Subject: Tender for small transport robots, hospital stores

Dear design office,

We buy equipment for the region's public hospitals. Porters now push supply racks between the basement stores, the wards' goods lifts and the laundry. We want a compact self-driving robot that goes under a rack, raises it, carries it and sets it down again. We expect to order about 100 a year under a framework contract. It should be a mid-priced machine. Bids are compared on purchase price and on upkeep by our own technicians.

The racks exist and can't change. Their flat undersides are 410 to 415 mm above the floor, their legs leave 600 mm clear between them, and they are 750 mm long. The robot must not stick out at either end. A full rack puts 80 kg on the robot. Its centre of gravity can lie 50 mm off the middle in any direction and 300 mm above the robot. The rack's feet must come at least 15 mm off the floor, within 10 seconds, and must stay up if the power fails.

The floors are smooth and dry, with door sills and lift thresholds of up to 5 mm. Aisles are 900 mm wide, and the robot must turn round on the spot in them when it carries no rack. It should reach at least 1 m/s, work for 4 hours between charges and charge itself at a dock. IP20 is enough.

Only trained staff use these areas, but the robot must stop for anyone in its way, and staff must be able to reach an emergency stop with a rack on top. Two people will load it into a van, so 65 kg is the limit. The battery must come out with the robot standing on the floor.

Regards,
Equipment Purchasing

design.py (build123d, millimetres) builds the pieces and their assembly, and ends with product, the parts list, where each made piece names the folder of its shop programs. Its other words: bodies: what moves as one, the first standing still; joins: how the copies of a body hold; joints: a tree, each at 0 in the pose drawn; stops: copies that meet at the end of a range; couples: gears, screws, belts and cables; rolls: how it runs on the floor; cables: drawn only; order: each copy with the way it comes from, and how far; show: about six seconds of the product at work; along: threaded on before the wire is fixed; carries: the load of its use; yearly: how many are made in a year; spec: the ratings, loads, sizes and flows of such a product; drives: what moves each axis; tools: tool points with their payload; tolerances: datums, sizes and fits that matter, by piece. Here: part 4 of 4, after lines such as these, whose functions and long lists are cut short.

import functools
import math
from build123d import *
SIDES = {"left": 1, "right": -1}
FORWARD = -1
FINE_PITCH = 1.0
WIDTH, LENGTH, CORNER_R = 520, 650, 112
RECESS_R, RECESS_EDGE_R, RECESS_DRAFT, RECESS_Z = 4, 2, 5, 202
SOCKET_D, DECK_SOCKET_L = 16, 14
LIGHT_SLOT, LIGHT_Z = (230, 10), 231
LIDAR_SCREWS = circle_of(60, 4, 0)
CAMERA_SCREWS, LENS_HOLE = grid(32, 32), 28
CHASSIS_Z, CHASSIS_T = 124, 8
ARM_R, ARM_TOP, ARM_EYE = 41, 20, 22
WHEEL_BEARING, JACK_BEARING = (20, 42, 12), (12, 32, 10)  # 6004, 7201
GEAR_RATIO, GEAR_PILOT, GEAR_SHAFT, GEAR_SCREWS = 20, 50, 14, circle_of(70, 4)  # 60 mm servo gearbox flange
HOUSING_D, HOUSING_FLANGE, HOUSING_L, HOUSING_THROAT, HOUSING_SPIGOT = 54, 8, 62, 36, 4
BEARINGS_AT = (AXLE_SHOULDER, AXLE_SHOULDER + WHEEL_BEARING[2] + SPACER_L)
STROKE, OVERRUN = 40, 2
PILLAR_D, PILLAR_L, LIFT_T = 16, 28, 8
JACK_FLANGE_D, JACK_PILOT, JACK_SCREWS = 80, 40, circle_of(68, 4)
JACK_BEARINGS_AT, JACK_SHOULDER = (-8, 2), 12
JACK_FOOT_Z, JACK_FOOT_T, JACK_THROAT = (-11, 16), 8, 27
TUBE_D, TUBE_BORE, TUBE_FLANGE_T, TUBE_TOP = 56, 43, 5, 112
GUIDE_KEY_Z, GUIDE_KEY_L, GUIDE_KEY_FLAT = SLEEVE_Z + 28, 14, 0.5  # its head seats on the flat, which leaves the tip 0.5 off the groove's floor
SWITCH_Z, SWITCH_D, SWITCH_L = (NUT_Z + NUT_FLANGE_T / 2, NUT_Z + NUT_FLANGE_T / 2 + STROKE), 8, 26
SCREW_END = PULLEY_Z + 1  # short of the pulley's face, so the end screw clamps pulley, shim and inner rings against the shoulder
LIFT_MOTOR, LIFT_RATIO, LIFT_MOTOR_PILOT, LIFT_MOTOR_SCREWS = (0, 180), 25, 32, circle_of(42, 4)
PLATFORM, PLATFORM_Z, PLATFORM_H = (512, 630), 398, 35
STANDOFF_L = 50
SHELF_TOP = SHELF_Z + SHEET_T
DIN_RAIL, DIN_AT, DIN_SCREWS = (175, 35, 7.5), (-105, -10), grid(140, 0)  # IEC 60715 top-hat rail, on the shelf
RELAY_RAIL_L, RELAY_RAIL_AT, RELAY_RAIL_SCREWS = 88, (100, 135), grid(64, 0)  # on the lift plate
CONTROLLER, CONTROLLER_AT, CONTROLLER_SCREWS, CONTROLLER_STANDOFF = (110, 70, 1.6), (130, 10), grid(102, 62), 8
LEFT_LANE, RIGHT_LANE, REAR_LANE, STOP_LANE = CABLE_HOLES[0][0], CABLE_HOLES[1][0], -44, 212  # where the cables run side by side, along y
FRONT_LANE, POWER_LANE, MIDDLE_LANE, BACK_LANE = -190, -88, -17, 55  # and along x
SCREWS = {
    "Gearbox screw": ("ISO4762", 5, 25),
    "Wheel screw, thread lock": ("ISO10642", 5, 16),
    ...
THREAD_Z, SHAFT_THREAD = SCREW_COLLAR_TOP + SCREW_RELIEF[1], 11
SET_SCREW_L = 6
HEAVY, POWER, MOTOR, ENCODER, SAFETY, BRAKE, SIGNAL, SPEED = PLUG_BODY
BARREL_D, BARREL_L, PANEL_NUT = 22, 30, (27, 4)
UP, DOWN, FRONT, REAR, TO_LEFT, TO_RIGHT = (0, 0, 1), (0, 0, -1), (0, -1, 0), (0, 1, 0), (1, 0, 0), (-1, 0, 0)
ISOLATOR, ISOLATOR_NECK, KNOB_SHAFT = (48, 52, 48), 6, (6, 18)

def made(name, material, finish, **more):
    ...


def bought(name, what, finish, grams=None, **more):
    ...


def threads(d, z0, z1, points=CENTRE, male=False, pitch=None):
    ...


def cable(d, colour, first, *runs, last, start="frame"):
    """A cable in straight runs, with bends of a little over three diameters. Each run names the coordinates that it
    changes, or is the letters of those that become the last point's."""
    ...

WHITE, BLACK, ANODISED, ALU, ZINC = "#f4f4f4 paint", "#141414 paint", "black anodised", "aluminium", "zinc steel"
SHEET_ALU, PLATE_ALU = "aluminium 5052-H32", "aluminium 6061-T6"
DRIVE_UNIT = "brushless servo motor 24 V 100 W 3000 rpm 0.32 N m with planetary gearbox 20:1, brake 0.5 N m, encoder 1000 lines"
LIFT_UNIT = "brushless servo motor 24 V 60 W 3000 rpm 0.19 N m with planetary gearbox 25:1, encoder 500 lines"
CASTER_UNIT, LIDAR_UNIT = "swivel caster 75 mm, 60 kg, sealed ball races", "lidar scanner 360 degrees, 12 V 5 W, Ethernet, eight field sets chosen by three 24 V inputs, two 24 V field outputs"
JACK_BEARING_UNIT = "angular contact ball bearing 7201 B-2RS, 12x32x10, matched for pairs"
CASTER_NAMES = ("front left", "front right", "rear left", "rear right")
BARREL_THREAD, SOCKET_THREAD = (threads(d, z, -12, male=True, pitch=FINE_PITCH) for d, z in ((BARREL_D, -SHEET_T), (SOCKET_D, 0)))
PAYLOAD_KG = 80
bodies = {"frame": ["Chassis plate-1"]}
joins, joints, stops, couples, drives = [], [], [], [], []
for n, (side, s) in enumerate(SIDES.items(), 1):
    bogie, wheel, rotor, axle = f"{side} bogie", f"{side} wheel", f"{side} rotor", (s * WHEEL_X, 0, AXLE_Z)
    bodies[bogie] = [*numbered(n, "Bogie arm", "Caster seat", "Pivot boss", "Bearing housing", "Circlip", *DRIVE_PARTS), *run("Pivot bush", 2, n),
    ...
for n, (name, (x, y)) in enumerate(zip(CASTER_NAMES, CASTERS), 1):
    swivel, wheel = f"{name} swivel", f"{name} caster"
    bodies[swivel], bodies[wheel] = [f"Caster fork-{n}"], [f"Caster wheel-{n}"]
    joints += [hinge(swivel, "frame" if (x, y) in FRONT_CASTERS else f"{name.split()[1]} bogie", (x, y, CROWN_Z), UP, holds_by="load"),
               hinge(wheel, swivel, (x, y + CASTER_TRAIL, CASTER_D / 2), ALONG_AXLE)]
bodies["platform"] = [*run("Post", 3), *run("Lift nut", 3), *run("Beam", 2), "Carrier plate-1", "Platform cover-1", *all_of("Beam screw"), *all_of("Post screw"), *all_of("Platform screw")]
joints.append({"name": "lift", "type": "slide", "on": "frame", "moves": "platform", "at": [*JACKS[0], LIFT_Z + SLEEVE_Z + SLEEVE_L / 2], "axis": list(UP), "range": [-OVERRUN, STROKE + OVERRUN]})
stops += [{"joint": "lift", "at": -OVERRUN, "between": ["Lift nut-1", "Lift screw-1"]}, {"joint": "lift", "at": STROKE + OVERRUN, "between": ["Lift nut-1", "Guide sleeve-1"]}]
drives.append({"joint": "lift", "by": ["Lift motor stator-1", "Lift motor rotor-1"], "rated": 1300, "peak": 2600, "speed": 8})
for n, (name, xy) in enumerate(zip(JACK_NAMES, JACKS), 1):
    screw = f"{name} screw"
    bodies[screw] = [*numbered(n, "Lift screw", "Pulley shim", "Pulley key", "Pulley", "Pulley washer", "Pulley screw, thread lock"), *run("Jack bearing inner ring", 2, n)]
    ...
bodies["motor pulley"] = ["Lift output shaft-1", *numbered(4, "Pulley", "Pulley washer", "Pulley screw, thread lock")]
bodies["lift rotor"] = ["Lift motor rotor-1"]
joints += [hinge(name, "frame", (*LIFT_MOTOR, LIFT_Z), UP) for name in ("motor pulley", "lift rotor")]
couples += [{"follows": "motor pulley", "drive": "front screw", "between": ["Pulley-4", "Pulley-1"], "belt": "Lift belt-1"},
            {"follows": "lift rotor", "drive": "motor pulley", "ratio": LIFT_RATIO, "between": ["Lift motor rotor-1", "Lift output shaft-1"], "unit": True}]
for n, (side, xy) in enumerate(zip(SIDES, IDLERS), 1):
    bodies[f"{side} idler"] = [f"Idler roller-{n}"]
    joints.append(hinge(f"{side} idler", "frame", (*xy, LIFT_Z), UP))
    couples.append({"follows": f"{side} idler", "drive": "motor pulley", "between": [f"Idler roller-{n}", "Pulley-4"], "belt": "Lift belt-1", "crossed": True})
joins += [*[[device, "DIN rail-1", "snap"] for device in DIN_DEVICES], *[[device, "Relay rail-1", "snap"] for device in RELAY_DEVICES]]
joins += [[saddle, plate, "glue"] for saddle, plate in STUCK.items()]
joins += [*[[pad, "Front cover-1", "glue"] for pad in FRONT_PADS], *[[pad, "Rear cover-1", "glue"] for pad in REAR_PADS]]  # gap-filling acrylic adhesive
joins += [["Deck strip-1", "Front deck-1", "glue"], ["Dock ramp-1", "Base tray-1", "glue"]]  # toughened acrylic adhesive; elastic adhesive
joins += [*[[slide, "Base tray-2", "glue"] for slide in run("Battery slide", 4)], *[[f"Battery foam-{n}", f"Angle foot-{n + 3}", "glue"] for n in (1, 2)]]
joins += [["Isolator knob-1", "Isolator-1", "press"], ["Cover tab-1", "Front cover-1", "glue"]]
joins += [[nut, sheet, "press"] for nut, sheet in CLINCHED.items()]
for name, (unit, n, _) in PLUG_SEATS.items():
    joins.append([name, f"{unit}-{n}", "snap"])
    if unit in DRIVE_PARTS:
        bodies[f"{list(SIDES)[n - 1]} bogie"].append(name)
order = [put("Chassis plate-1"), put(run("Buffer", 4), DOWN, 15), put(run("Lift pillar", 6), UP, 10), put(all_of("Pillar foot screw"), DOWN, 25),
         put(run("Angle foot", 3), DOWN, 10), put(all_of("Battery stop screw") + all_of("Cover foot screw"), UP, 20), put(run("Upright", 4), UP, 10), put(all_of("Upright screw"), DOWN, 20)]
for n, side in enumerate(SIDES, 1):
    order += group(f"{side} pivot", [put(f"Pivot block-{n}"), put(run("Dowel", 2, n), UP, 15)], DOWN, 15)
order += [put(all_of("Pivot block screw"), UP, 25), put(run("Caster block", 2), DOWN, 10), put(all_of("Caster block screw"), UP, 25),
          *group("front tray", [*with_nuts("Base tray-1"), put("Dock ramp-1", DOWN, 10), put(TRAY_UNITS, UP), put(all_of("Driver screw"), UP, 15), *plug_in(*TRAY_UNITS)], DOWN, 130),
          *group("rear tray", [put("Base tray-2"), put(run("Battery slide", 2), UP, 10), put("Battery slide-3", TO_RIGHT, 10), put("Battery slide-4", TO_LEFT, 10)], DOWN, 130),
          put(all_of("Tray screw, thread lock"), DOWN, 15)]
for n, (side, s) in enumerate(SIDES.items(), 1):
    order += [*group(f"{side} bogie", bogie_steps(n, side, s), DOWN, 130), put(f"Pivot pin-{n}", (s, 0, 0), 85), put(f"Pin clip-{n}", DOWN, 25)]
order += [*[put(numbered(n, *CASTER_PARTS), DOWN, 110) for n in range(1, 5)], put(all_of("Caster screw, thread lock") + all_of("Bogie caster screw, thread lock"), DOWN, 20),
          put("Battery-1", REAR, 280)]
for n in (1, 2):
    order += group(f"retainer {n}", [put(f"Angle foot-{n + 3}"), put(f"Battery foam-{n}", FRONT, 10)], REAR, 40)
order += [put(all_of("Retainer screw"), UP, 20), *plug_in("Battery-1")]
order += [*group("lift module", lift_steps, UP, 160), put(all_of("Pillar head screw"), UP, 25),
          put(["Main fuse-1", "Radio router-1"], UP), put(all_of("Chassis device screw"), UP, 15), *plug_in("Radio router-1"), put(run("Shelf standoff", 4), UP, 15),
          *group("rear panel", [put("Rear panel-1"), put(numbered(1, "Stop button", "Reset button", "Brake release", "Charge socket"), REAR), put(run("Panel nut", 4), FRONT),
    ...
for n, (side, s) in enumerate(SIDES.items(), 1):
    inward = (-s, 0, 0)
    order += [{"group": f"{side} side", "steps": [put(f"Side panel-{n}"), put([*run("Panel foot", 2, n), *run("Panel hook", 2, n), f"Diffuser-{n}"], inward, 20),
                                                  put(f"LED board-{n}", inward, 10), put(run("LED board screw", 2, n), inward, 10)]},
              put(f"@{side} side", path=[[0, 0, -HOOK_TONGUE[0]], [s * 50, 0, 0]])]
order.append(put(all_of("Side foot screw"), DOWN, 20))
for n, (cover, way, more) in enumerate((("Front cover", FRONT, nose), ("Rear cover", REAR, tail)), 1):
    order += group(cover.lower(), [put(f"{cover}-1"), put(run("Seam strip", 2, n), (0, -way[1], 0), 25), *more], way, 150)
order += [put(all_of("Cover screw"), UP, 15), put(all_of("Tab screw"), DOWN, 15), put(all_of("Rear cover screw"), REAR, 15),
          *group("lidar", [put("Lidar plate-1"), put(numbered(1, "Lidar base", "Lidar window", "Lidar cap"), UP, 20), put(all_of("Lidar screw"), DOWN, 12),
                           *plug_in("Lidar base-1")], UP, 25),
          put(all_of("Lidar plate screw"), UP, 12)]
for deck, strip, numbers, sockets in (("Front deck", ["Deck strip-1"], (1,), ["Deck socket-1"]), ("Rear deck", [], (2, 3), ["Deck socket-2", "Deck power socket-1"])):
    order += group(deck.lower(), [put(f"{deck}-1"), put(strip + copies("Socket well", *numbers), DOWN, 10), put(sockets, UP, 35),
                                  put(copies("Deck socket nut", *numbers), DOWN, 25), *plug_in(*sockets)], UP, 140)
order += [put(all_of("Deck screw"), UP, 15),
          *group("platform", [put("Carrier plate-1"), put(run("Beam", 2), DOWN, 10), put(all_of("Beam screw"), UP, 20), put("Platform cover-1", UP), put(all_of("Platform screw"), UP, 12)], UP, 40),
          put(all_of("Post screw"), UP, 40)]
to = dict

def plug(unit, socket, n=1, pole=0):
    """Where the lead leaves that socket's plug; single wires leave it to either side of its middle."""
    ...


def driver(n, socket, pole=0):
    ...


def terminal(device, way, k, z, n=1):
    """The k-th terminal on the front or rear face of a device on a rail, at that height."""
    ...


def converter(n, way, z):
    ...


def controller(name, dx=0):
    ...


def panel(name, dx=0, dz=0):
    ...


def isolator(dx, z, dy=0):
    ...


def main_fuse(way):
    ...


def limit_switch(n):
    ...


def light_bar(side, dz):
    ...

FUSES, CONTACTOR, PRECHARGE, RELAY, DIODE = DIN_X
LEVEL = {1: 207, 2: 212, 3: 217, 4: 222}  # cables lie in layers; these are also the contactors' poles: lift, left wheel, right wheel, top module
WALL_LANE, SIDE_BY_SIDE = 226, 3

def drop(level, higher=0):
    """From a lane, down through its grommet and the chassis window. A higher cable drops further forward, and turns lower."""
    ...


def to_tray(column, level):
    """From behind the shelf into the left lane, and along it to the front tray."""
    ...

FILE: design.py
# Supply rails, all:
#   25.6 V, 50 A: battery (60 A), main fuse, isolator (63 A), fuse block (10 mm2). At most 2 x 16 + 4 + 10 + 2 + 2 = 50 A, for seconds. Nothing is fed past the isolator.
#   25.6 V, cut by the stop: each driver and the top module's socket has its own fuse, its own 32 A pole in contactors K1 and K2, and its own wires (2.5 mm2) and 25 A plug.
#     The wheel motors take 5.5 A, 16 A peak, on 20 A fuses. The lift's driver holds its motor to 4 A, and so to the lift's peak force, on 7.5 A. The socket has 10 A.
#   25.6 V, 3 A: safety relay, and from its outputs the contactor coils and both brakes (0.5 A each); the drivers' logic, which keeps the encoder counts through a stop;
#     the field side of the controller's optocouplers.
#   25.6 V, 10 A: both converters, 4.8 A at their ratings.
#   12 V, 8 A: computer (it feeds lidar and router over Ethernet, the camera over USB) and controller board (it feeds lights and limit switches).
#   5 V, 3 A: inertial unit.
#   Charging, 10 A: socket and dock contacts each go through a diode to the pack's fused charge port, so neither is live from the pack.
#     The dock stays dead until it reads the coding resistor between the pilot pad and minus.
# The safety relay's safe outputs: K1, K2, the wheels' torque (two channels), the lift's torque (two channels), the brakes.
#   Its signal outputs: quick stop to the drivers, three lines that choose the lidar's field, and run permit to the controller.
# Every stop is ramped: on quick stop the drivers brake at 1.2 m/s2. At standstill, or after 1.2 s at the latest, the relay takes the torque off and lets the brakes close.
#   Protective stop, from the lidar's field: wheels only. K1 and K2 stay shut, and the robot goes on by itself 2 s after the field is clear.
#   Emergency stop, from any stop button, the controller's watchdog pulses or the charging plug's pilot contacts: all drives, and K1 and K2 drop.
#   It needs the reset button, and mirror contacts that show both open. K1 closes first, and K2 half a second later, when the resistors across it have charged the drivers.
# The relay reads both wheels' speeds and picks the field by them: 0.2 m up to 0.3 m/s, 0.4 m up to 0.7 m/s, 0.8 m up to 1.2 m/s, and a ring for turning on the spot.
#   The controller asks for two more: "rack", which passes between a rack's legs, up to 0.3 m/s, and "dock", which leaves out the dock, up to 0.1 m/s. Overspeed is an emergency stop.
# The brake release is a key that springs back. The relay then opens the brakes for 60 s with the torque off; a stop button, the isolator or 0.5 m/s closes them again.
#   The robot ends its work at 10% of charge, which leaves the brakes' current for pushing it.
# Each motor and each encoder has a cable to a separate socket of its own driver, and each brake one to the brake junction.
# The controller commands the drivers and reads the pack's charge over CAN, and has a serial line to the computer.
# No cable passes through the lift belt's loop: those to the front tray drop ahead of it, and the battery's behind it.
# The battery's, the drivers', the top module's and the lights' supplies are single wires. Every other lead carries its return in the same sheath, and ends on one terminal for all its cores
cables = [
    # Battery, main fuse, isolator, fuse block
    cable(6, "red", plug("Battery", "load", pole=4), to(z=146), "y", to(z=186), "x", last=main_fuse(REAR)),
    cable(6, "red", main_fuse(FRONT), "z", "x", last=isolator(12, 188)),
    cable(6, "black", plug("Battery", "load", pole=-4), to(z=146), "y", "x", last=isolator(-12, RECESS_Z - ISOLATOR[1] / 2, 12)),
    *[cable(6, colour, isolator(dx, z), to(y=232), to(x=REAR_LANE, y=180), to(y=100), to(x=-24, y=48), last=terminal(FUSES, REAR, 7, z)) for colour, dx, z in (("red", 12, 211), ("black", -12, 204))],
    # Charging
    cable(5, "black", panel("Charge socket", dz=-3), to(y=252), to(x=-15, y=226, z=176), "x", last=terminal(DIODE, REAR, 2, 176)),
    cable(5, "black", terminal(DIODE, FRONT, 1, 207), to(y=82), to(x=LEFT_LANE - SIDE_BY_SIDE, y=66, z=LEVEL[4]), to(y=38, z=LEVEL[3]), *drop(3), "xy", last=plug("Dock contacts", "charge")),
    cable(5, "black", terminal(DIODE, REAR, 1, 176), to(y=196), to(z=142), to(y=256), "x", "y", last=plug("Battery", "charge")),
    # The safety relay's supply and inputs. The second and third stop buttons' leads lie in loops, which let the end covers come off before they are unplugged
    cable(3, "red", terminal(FUSES, REAR, 6, 198), to(y=BACK_LANE), "x", last=terminal(RELAY, FRONT, 1, 198)),
    cable(5, "yellow", plug("Stop button", "contacts", 1), to(y=238), to(x=118, y=196), last=terminal(RELAY, REAR, 5, RECESS_Z)),
    cable(5, "yellow", plug("Stop button", "contacts", 2), to(z=146), to(y=298), to(x=-166), to(y=250), to(x=-185, y=222), to(y=188), to(x=-112), to(z=236), to(x=-64, y=222), "x",
          to(y=196, z=206), last=terminal(RELAY, REAR, 6, 206)),
    cable(5, "yellow", plug("Low stop button", "contacts"), to(z=150), to(x=STOP_LANE, y=-220), to(z=198), to(y=70), "x", last=terminal(RELAY, FRONT, 7, 198)),
    cable(4, "yellow", panel("Reset button"), to(y=250), to(x=100, y=194), last=terminal(RELAY, REAR, 3, RECESS_Z)),
    cable(4, "yellow", panel("Brake release"), to(y=250), to(x=82, y=190), last=terminal(RELAY, REAR, 1, RECESS_Z)),
    cable(3, "yellow", panel("Charge socket", dz=5), to(y=252), to(x=0, y=228, z=222), "x", to(y=196, z=206), last=terminal(RELAY, REAR, 4, 206)),
    cable(4, "yellow", plug("Lidar base", "field"), to(z=256), to(x=LEFT_LANE), to(y=-135), to(y=-100, z=LEVEL[4]), to(y=40), to(x=82, y=60), to(y=82, z=207), last=terminal(RELAY, FRONT, 1, 207)),
    cable(4, "yellow", controller("stop"), to(z=214), to(x=136, y=62), to(y=82, z=206), last=terminal(RELAY, FRONT, 7, 206)),
    cable(4, "grey", terminal(RELAY, FRONT, 4, 200), to(y=66), *to_tray(1, 3), "xy", last=driver(1, "speed")),
    cable(4, "grey", terminal(RELAY, FRONT, 3, 200), to(y=72), *to_tray(-1, 2), "xy", last=driver(2, "speed")),
    # Its outputs: coils and mirror contacts; the drivers' logic supply, quick stop and safe torque off; the brakes
    *[cable(3, "blue", terminal(RELAY, FRONT, 4 - n, 194), to(y=BACK_LANE + dy), "x", last=terminal(CONTACTOR, REAR, 5, 194, n)) for n, dy in ((1, -2), (2, 2))],
    cable(4, "yellow", terminal(RELAY, FRONT, 5, 207), to(y=60), *to_tray(1, 2), "xy", last=driver(1, "enable 2")),
    cable(4, "yellow", driver(1, "enable 1"), to(z=90), "x", last=driver(2, "enable 2")),
    cable(4, "yellow", terminal(RELAY, FRONT, 6, 206), to(y=78), to(z=238), "x", "y", last=driver(3, "enable 2")),
    cable(4, "blue", terminal(RELAY, FRONT, 2, 200), to(y=78), *to_tray(-1, 1), "xy", last=plug("Brake junction", "feed")),
    # What the stop cuts: fuse, K1, K2 with the precharge resistors across the drivers' poles; the black wires come from the 0 V bar
    *[cable(3.5, "red", terminal(FUSES, FRONT, k, z), to(y=-65), "x", last=terminal(CONTACTOR, FRONT, k, z, 1)) for k, z in LEVEL.items()],
    *[cable(3.5, "red", terminal(CONTACTOR, REAR, k, z, 1), to(y=45), "x", last=terminal(CONTACTOR, REAR, k, z, 2)) for k, z in LEVEL.items()],
    *[cable(4, "red", terminal(CONTACTOR, way, 3, 202, 2), to(y=y), "x", last=terminal(PRECHARGE, way, 2, 202)) for way, y in ((FRONT, -66), (REAR, 46))],
    cable(3.5, "red", terminal(CONTACTOR, FRONT, 1, LEVEL[1], 2), to(y=-65), to(x=-212), to(y=46), to(x=-150, y=84, z=240), "xy", last=driver(3, "supply", -3)),
    cable(3.5, "black", terminal(FUSES, REAR, 4, 209), to(y=90), to(z=243), "xy", last=driver(3, "supply", 3)),
    *[cable(3.5, "red", terminal(CONTACTOR, FRONT, n + 1, LEVEL[n + 1], 2), to(y=POWER_LANE), to(x=RIGHT_LANE - SIDE_BY_SIDE), *drop(n + 1, dz), "xy", last=driver(n, "supply", -3))
      for n, dz in ((1, 4), (2, 0))],
    *[cable(3.5, "black", terminal(FUSES, FRONT, 7, LEVEL[n + 1]), to(y=-62), to(x=RIGHT_LANE + SIDE_BY_SIDE, y=-84), *drop(n + 1, dz), "xy", last=driver(n, "supply", 3))
      for n, dz in ((1, 14), (2, 0))],
    # Converters and what they feed
    cable(4, "red", terminal(FUSES, FRONT, 5, 200), to(y=POWER_LANE), "x", last=converter(1, REAR, 200)),
    cable(4, "red", terminal(FUSES, FRONT, 5, 194), to(y=-62), to(x=-78, y=-97), last=converter(2, REAR, 194)),
    cable(5, "orange", converter(1, FRONT, 200), to(y=FRONT_LANE), to(x=4), to(x=24, y=-170, z=201), last=plug("Computer", "supply")),
    cable(4, "orange", converter(1, FRONT, 195), to(y=FRONT_LANE), to(x=LEFT_LANE + SIDE_BY_SIDE), to(y=2), to(x=58, y=16), to(x=74, y=37, z=214), "x", last=controller("supply")),
    cable(3, "orange", converter(2, FRONT, 191), to(y=FRONT_LANE), to(x=LEFT_LANE - SIDE_BY_SIDE), to(y=44), "x", to(z=227), "y", last=plug("Inertial unit", "supply")),
    # CAN, from the controller through all three drivers to the pack
    cable(4, "violet", controller("CAN"), to(z=211), to(x=70), *to_tray(1, 1), "xy", last=driver(1, "CAN 2")),
    cable(4, "violet", driver(1, "CAN 1"), to(z=90), "x", last=driver(2, "CAN 2")),
    cable(4, "violet", driver(3, "CAN 2"), to(z=229), to(y=70), to(x=-13), to(y=-58), to(x=RIGHT_LANE, y=-86), to(y=-125, z=LEVEL[4]), *drop(4, 2), "xy", last=driver(2, "CAN 1")),
    cable(4, "violet", driver(3, "CAN 1"), to(z=226), to(y=225), to(z=139), "x", "y", last=plug("Battery", "data")),
    # Limit switches and lights
    cable(3, "grey", controller("low switch"), to(z=226.5), to(x=24), to(x=0, y=-45), "z", last=limit_switch(1)),
    cable(3, "grey", controller("high switch"), to(z=230), "x", to(y=-55, z=231), last=limit_switch(2)),
    *[cable(1.8, colour, controller("left light", k), to(z=LIGHT_Z - k), to(x=WALL_LANE), "y", last=light_bar("left", -k)) for colour, k in (("red", -1), ("black", 1))],
    *[cable(1.8, colour, controller("right light", k), to(z=210), to(y=BACK_LANE - 3), to(z=SHELF_TOP + 3.5 - k), to(x=-WALL_LANE - k), to(z=LIGHT_Z + k), "y", last=light_bar("right", k))
      for colour, k in (("red", -1), ("black", 1))],
    # The computer's lines
    cable(3, "grey", controller("serial"), "z", last=plug("Computer", "serial")),
    cable(3, "grey", plug("Inertial unit", "data"), to(z=230), "x", to(y=-40, z=240), "z", last=plug("Computer", "inertial")),
    cable(6, "green", plug("Lidar base", "network"), to(z=250), "x", to(y=-218), "z", last=plug("Computer", "lidar")),
    cable(4, "black", plug("Camera", "data"), to(y=-230), "xz", last=plug("Computer", "camera")),
    cable(4, "green", plug("Radio router", "network"), to(z=240), to(x=-180, y=-198), to(x=150), to(x=180, y=-222), "z", last=plug("Computer", "router")),
    # Each deck socket's lead lies in a loop, which lets the deck rise clear of the posts before it is unplugged
    cable(4, "green", plug("Deck socket", "lead", 1), to(z=231), to(x=-70), to(y=-236), "x", to(y=-208, z=207), last=plug("Computer", "service")),
    cable(4, "green", plug("Deck socket", "lead", 2), to(z=231), to(y=-8), to(x=200), to(y=-38), "xz", last=plug("Computer", "top module")),
    cable(3.5, "red", plug("Deck power socket", "lead", pole=3), to(z=231), to(x=-205), to(y=-80), "xz", last=terminal(CONTACTOR, FRONT, 4, LEVEL[4], 2)),
    cable(3.5, "black", plug("Deck power socket", "lead", pole=-3), to(z=227), to(x=-210), to(y=POWER_LANE, z=LEVEL[4]), "x", last=terminal(FUSES, FRONT, 7, LEVEL[4])),
    # Motors, brakes and encoders; the wheels' leads hang in a bend that takes the bogies' swing
    cable(6, "orange", plug("Lift motor stator", "motor"), "x", "y", last=driver(3, "motor")),
    cable(4, "grey", plug("Lift encoder", "encoder"), "x", "y", last=driver(3, "encoder")),
    *[lead for n, (side, s) in enumerate(SIDES.items(), 1) for lead in (
        cable(6, "orange", plug("Drive motor stator", "motor", n), to(y=-62), to(x=62 * s, y=-88, z=96), "xy", last=driver(n, "motor"), start=f"{side} bogie"),
        cable(4, "grey", plug("Drive encoder", "encoder", n), to(y=-56), to(x=30 * s, y=-88, z=92), "xy", last=driver(n, "encoder"), start=f"{side} bogie"),
        cable(4, "blue", plug("Drive brake", "brake", n), to(y=-64), to(x=10 * s, y=-88, z=80), "xy", last=plug("Brake junction", side), start=f"{side} bogie"))],
]

product = {
    "name": "Compact autonomous mobile robot with lift platform",
    "yearly": 100,
    "pieces": {
        **made("Chassis plate", PLATE_ALU, ALU), **made("Base tray", SHEET_ALU, ALU), **made("End bridge", SHEET_ALU, ALU),
        **made("Upright", "aluminium 6063-T6", ALU), **made("Side rail", "aluminium 6063-T6", ALU), **made("Angle foot", "aluminium 6063-T6", ALU),
        **made("Pivot block", PLATE_ALU, ALU), **made("Caster block", PLATE_ALU, ALU), **made("Pivot pin", "steel C45", "blackened steel"),
        **made("Bogie arm", "mild steel S235", BLACK), **made("Caster seat", "mild steel S235", BLACK), **made("Pivot boss", "mild steel S235", BLACK),
        **made("Coupling hub", "steel C45", "blackened steel"), **made("Coupling disc", "phosphor bronze", "bronze"),
        **made("Bearing housing", PLATE_ALU, ALU), **made("Stub axle", "steel C45", "blackened steel"), **made("Axle spacer", "steel C45", "blackened steel"),
        **made("Wheel hub", PLATE_ALU, ANODISED), **made("Tyre", "rubber NR", "black rubber"), **made("Wheel cap", "steel C45", "blackened steel"),
        **made("Lift plate", PLATE_ALU, ALU), **made("Lift pillar", PLATE_ALU, ALU), **made("Jack foot", PLATE_ALU, ALU),
        **made("Jack tube", PLATE_ALU, ANODISED), **made("Guide sleeve", "acetal (POM)", "white plastic"),
        **made("Lift screw", "steel C45", "blackened steel"), **made("Lift nut", "phosphor bronze", "bronze"), **made("Post", PLATE_ALU, ANODISED),
        **made("Beam", PLATE_ALU, ALU), **made("Carrier plate", PLATE_ALU, ALU), **made("Platform cover", "ABS", WHITE),
        **made("Front cover", "ABS", WHITE), **made("Rear cover", "ABS", WHITE), **made("Cover tab", "ABS", "white plastic"),
        **made("Front deck", SHEET_ALU, WHITE), **made("Rear deck", SHEET_ALU, WHITE), **made("Side panel", SHEET_ALU, WHITE),
        **made("Panel foot", "aluminium 6063-T6", ALU), **made("Panel hook", PLATE_ALU, ALU), **made("Seam strip", "ABS", "white plastic"),
        **made("Cover pad", SHEET_ALU, ALU), **made("Stop pad", SHEET_ALU, ALU), **made("Deck strip", "aluminium 6063-T6", ALU), **made("Dock ramp", "PA12", "black plastic"),
        **made("Socket well", "PA12", "black plastic"), **made("Diffuser", "acrylic", "#45ecff plastic"), **made("LED board", "FR4", "white plastic"),
        **made("Lidar plate", PLATE_ALU, ANODISED), **made("Camera bracket", SHEET_ALU, BLACK), **made("Camera hood", "PA12", "black plastic"),
        **made("Rear panel", SHEET_ALU, BLACK), **made("Electronics shelf", SHEET_ALU, ALU), **made("Controller board", "FR4", "green plastic"),
        **bought("Drive gearbox", DRIVE_UNIT, "steel", 750, threads=threads(5, 0, -12, GEAR_SCREWS)), **bought("Drive output shaft", DRIVE_UNIT, "steel", 250),
        **bought("Drive motor stator", DRIVE_UNIT, BLACK, 750), **bought("Drive motor rotor", DRIVE_UNIT, "steel", 270),
        **bought("Drive brake", DRIVE_UNIT, ZINC, 350), **bought("Drive encoder", DRIVE_UNIT, "black plastic", 60),
        **bought("Lift gearbox", LIFT_UNIT, "steel", 420, threads=threads(4, 0, 11, LIFT_MOTOR_SCREWS)),
        **bought("Lift output shaft", LIFT_UNIT, "steel", 125, threads=threads(5, SCREW_END, SCREW_END + SHAFT_THREAD)),
        **bought("Lift motor stator", LIFT_UNIT, BLACK, 520), **bought("Lift motor rotor", LIFT_UNIT, "steel", 150), **bought("Lift encoder", LIFT_UNIT, "black plastic", 40),
        **bought("Caster plate", CASTER_UNIT, ZINC, 220), **bought("Caster fork", CASTER_UNIT, ZINC, 190), **bought("Caster wheel", CASTER_UNIT, "dark grey plastic", 140),
        **bought("Wheel bearing inner ring", "BEARING 6004", "steel"), **bought("Wheel bearing outer ring", "BEARING 6004", "steel"),
        **bought("Jack bearing inner ring", JACK_BEARING_UNIT, "steel", 11), **bought("Jack bearing outer ring", JACK_BEARING_UNIT, "steel", 25),
        **bought("Jack circlip", "internal circlip DIN 472 32x1.2", "blackened steel", 3, flexible=True, material="spring steel"),
        **bought("Coupling screw, thread lock", f"ISO4026 M4x{SET_SCREW_L}", "blackened steel"),

        **bought("Pivot bush", "flanged sintered bronze bush 16x20x16, flange 24x2", "bronze", 15, material="sintered bronze"),
        **bought("Dowel", "ISO2338 5x16", "steel"), **bought("Pin clip", "DIN6799 12", "blackened steel"),
        **bought("Circlip", "internal circlip DIN 472 42x1.75", "blackened steel", 6, flexible=True, material="spring steel"),
        **bought("Wheel key", "parallel key DIN 6885 A 6x6x14", "steel", 4), **bought("Pulley key", "parallel key DIN 6885 A 4x4x16", "steel", 2),
        **bought("Buffer", "rubber buffer 20x10 with M6 stud", "black rubber", 9, threads=threads(6, 0, CHASSIS_T, male=True)),
        **bought("Wiper", "lip ring G 32x42x4, used as a wiper", "black rubber", 4, material="rubber NBR"),
        **bought("Guide key", "socket cap screw with full dog point M6x14, thread lock", "blackened steel", 5, threads=threads(6, 0, 3.25 - GUIDE_KEY_L, male=True)),
        **bought("Limit switch", "inductive limit switch M8x1, 2 mm on all metals, PNP, 10 to 30 V", "chrome", 7, threads=threads(SWITCH_D, 0, SWITCH_L - 4, male=True, pitch=FINE_PITCH)),
        **bought("Switch nut", "ISO4035 M8x1", ZINC), **bought("Clinch nut", "CLINCH M4", ZINC),
        **bought("Pulley", "toothed pulley HTD 5M, 24 teeth, for 15 mm, 24 long, bore 12 with keyway", ALU, 52),
        **bought("Pulley shim", "shim ring DIN 988 12x18x1", "steel", 1), **bought("Pulley washer", "thick hardened washer DIN 6340, 6.4x17x3", "blackened steel", 5),
        **bought("Lift belt", "toothed belt HTD 1200-5M-15", "black rubber", 70, material="rubber CR"),
        **bought("Idler hub", "belt idler 36x20 on ball bearings", "steel", 30, threads=threads(6, -LIFT_T, -LIFT_T - 15)),
        **bought("Idler roller", "belt idler 36x20 on ball bearings", ALU, 60), **bought("Idler washer", "ISO7089 M6", ZINC),
        **bought("Tab insert", "INSERT M4x8", "brass"),
        **bought("Lidar base", LIDAR_UNIT, BLACK, 150, threads=threads(3, 0, 6, LIDAR_SCREWS)), **bought("Lidar window", LIDAR_UNIT, "#1450c0 plastic", 160),
        **bought("Lidar cap", LIDAR_UNIT, BLACK, 40),
        **bought("Camera", "USB camera with lens, 5 V 2 W", BLACK, 130, threads=threads(3, 0, -9, CAMERA_SCREWS)),
        **bought("Battery", "LiFePO4 battery pack 25.6 V 20 Ah with BMS on CAN, protection and thermistor, 60 A, low-voltage cut-off, fused charge port", "#2a5db0 plastic", 6000),
        **bought("Battery foam", "self-adhesive soft foam pad 36x22x4", "black rubber", 1, material="foam"),
        **bought("Battery slide", "self-adhesive UHMW-PE slide strip 15x2, 186 long, ends bevelled", "white plastic", 5),
        **bought("Dock contacts", "charging contact plate, two poles and a pilot with coding resistor, 30 V 20 A", "black plastic", 170),
        **bought("Charge diode", "diode module for the rail, two inputs, 40 V 20 A", "dark grey plastic", 90),
        **bought("Main fuse", "fuse holder with 50 A fuse", "black plastic", 70),
        **bought("Isolator", "battery isolator switch 48 V 63 A, two poles, keyed 22 mm neck", "dark grey plastic", 190,
                 threads=threads(BARREL_D, -1, ISOLATOR_NECK, male=True, pitch=FINE_PITCH)),
        **bought("Isolator knob", "knob for a splined 6 mm shaft", "dark grey plastic", 8, material="PA6"),
        **bought("Stop button", "emergency stop button 22 mm, 40 mm mushroom head, two channels, with socket", "red plastic", 70, threads=BARREL_THREAD),
        **bought("Low stop button", "emergency stop button 22 mm, 40 mm mushroom head, 34 mm high, two channels, with socket", "red plastic", 65, threads=BARREL_THREAD),
        **bought("Reset button", "push button 22 mm", "blue plastic", 35, threads=BARREL_THREAD),
        **bought("Brake release", "key switch 22 mm, spring return, one make and one break contact, 24 V 3 A", "black plastic", 55, threads=BARREL_THREAD),
        **bought("Charge socket", "keyed charging socket 22 mm, 30 V 10 A, sunk contacts, two pilot contacts", "black plastic", 35, threads=BARREL_THREAD),
        **bought("Panel nut", "panel nut M22x1", ZINC, 7, threads=threads(BARREL_D, 0, PANEL_NUT[1], pitch=FINE_PITCH)),
        **bought("Deck socket", "keyed data socket 16 mm with cap", "black plastic", 18, threads=SOCKET_THREAD),
        **bought("Deck power socket", "keyed power socket 16 mm with cap, 10 A", "black plastic", 18, threads=SOCKET_THREAD),
        **bought("Deck socket nut", "panel nut M16x1", ZINC, 3, threads=threads(SOCKET_D, 0, 3, pitch=FINE_PITCH)),
        **bought("Motor driver", "brushless servo driver 24 V 8 A, 20 A peak, CANopen, separate logic supply, two-channel safe torque off, quick-stop input, encoder output", "dark grey paint", 240),
        **bought("Computer", "fanless computer 12 V 25 W, two ports with power over Ethernet", "dark grey paint", 950), **bought("Radio router", "Wi-Fi router 12 V 3 W, fed over Ethernet", "grey plastic", 140),
        **bought("Converter 12 V", "DC-DC converter 24 V to 12 V 8 A", ALU, 190), **bought("Converter 5 V", "DC-DC converter 24 V to 5 V 3 A", ALU, 160),
        **bought("Inertial unit", "inertial sensor unit 5 V 0.3 W", "orange paint", 45),
        **bought("DIN rail", f"DIN rail 35x7.5, {DIN_RAIL[0]} long", ZINC, 61), **bought("Relay rail", f"DIN rail 35x7.5, {RELAY_RAIL_L} long", ZINC, 31),
        **bought("Safety relay", "configurable safety relay 24 V, twenty inputs, speed monitor for two encoders, eight safe outputs of 2 A with off-delay, "
                 "six 24 V signal outputs, feedback loop, manual and automatic reset", "yellow plastic", 380),
        **bought("Contactor", "contactor, four poles of 32 A DC and a mirror contact, 24 V coil", "light grey plastic", 290),
        **bought("Precharge resistor", "resistor module for the rail, 3 x 22 ohm 10 W", "grey plastic", 50),
        **bought("Fuse block", "fuse terminal block 63 A, six ways, 7.5 A, 20 A, 20 A, 10 A, 10 A and 3 A, with 0 V bar", "grey plastic", 175),
        **bought("Brake junction", "junction box with three sockets and coil suppressors, 24 V 3 A", "black plastic", 35),
        **bought("Shelf standoff", "hexagon spacer M5x50, male and female", ZINC, 20, threads=threads(5, 0, -7, male=True) + threads(5, STANDOFF_L, STANDOFF_L - 10)),
        **bought("Controller standoff", "hexagon spacer M3x8, male and female", "brass", 2, threads=threads(3, 0, -5, male=True) + threads(3, CONTROLLER_STANDOFF, CONTROLLER_STANDOFF - 6)),
        **bought(HEAVY, "keyed latching plug, 60 A", "red plastic", 3, material="PA6"), **bought(MOTOR, "keyed latching plug, three poles, 25 A", "orange plastic", 2, material="PA6"),
        **bought(ENCODER, "keyed latching plug, twelve poles, 1 A", "grey plastic", 1, material="PA6"), **bought(SAFETY, "keyed latching plug, six poles, 3 A", "yellow plastic", 1, material="PA6"),
        **bought(BRAKE, "keyed latching plug, two poles, 5 A", "blue plastic", 1, material="PA6"), **bought(SPEED, "keyed latching plug, five poles, 1 A", "green plastic", 1, material="PA6"),
        **bought(POWER, "keyed latching plug, 25 A", "white plastic", 2, material="PA6"), **bought(SIGNAL, "keyed latching plug, 3 A", "white plastic", 1, material="PA6"),
        **bought("Wire saddle", "self-adhesive wire saddle 14x48", "white plastic", 1, material="PA6"),
        **bought("Shelf grommet", "grommet for a 34 hole in 3 mm", "black rubber", 3, material="rubber"),
        **{name: {"bought": f"{standard} M{d}x{length}", "finish": "blackened steel"} for name, (standard, d, length) in SCREWS.items()},
    },
    "bodies": bodies,
    "joins": joins,
    "joints": joints,
    "stops": stops,
    "couples": couples,
    "drives": drives,
    "rolls": {"along": [0, FORWARD, 0], "wheels": [*[[f"{side} wheel", f"Tyre-{n}"] for n, side in enumerate(SIDES, 1)],
                                                   *[[f"{name} caster", f"Caster wheel-{n}"] for n, name in enumerate(CASTER_NAMES, 1)]]},
    "tools": [{"on": "Platform cover-1", "at": [0, 0, PLATFORM_Z], "payload_kg": PAYLOAD_KG}],
    "carries": [{"on": ["Platform cover-1"], "newtons": round(9.81 * PAYLOAD_KG)}],
    "tolerances": {
        "Bearing housing": {"general": "ISO 2768-mK", "datums": [[ARM_R - 2, 0, 0], [GEAR_PILOT / 2, 0, -HOUSING_SPIGOT / 2]],
                            "features": [{"at": [0, 0, BEARINGS_AT[1]], "d": WHEEL_BEARING[1], "size": "H7", "position": 0.04, "ra": 0.8}]},
        "Jack foot": {"general": "ISO 2768-mK", "datums": [[JACK_FLANGE_D / 2 - 2, 0, JACK_FOOT_T], [TUBE_BORE / 2, 0, JACK_SHOULDER]],
                      "features": [{"at": [0, 0, JACK_BEARINGS_AT[1]], "d": JACK_BEARING[1], "size": "H7", "position": 0.04, "ra": 0.8}]}},
    "cables": cables,
    "order": order,
    "show": [{"move": {"roll": 350}, "light": True, "seconds": 1.5}, {"move": {"lift": STROKE}, "seconds": 1.5},
             {"move": {"roll": 700}, "seconds": 1.5}, {"move": {"lift": 0}, "seconds": 1.5}],
    "spec": {"size": [WIDTH, None, PLATFORM_Z], "grams": 55000, "volts": 25.6, "watts": 330, "run_hours": 4, "ip": 20},
}
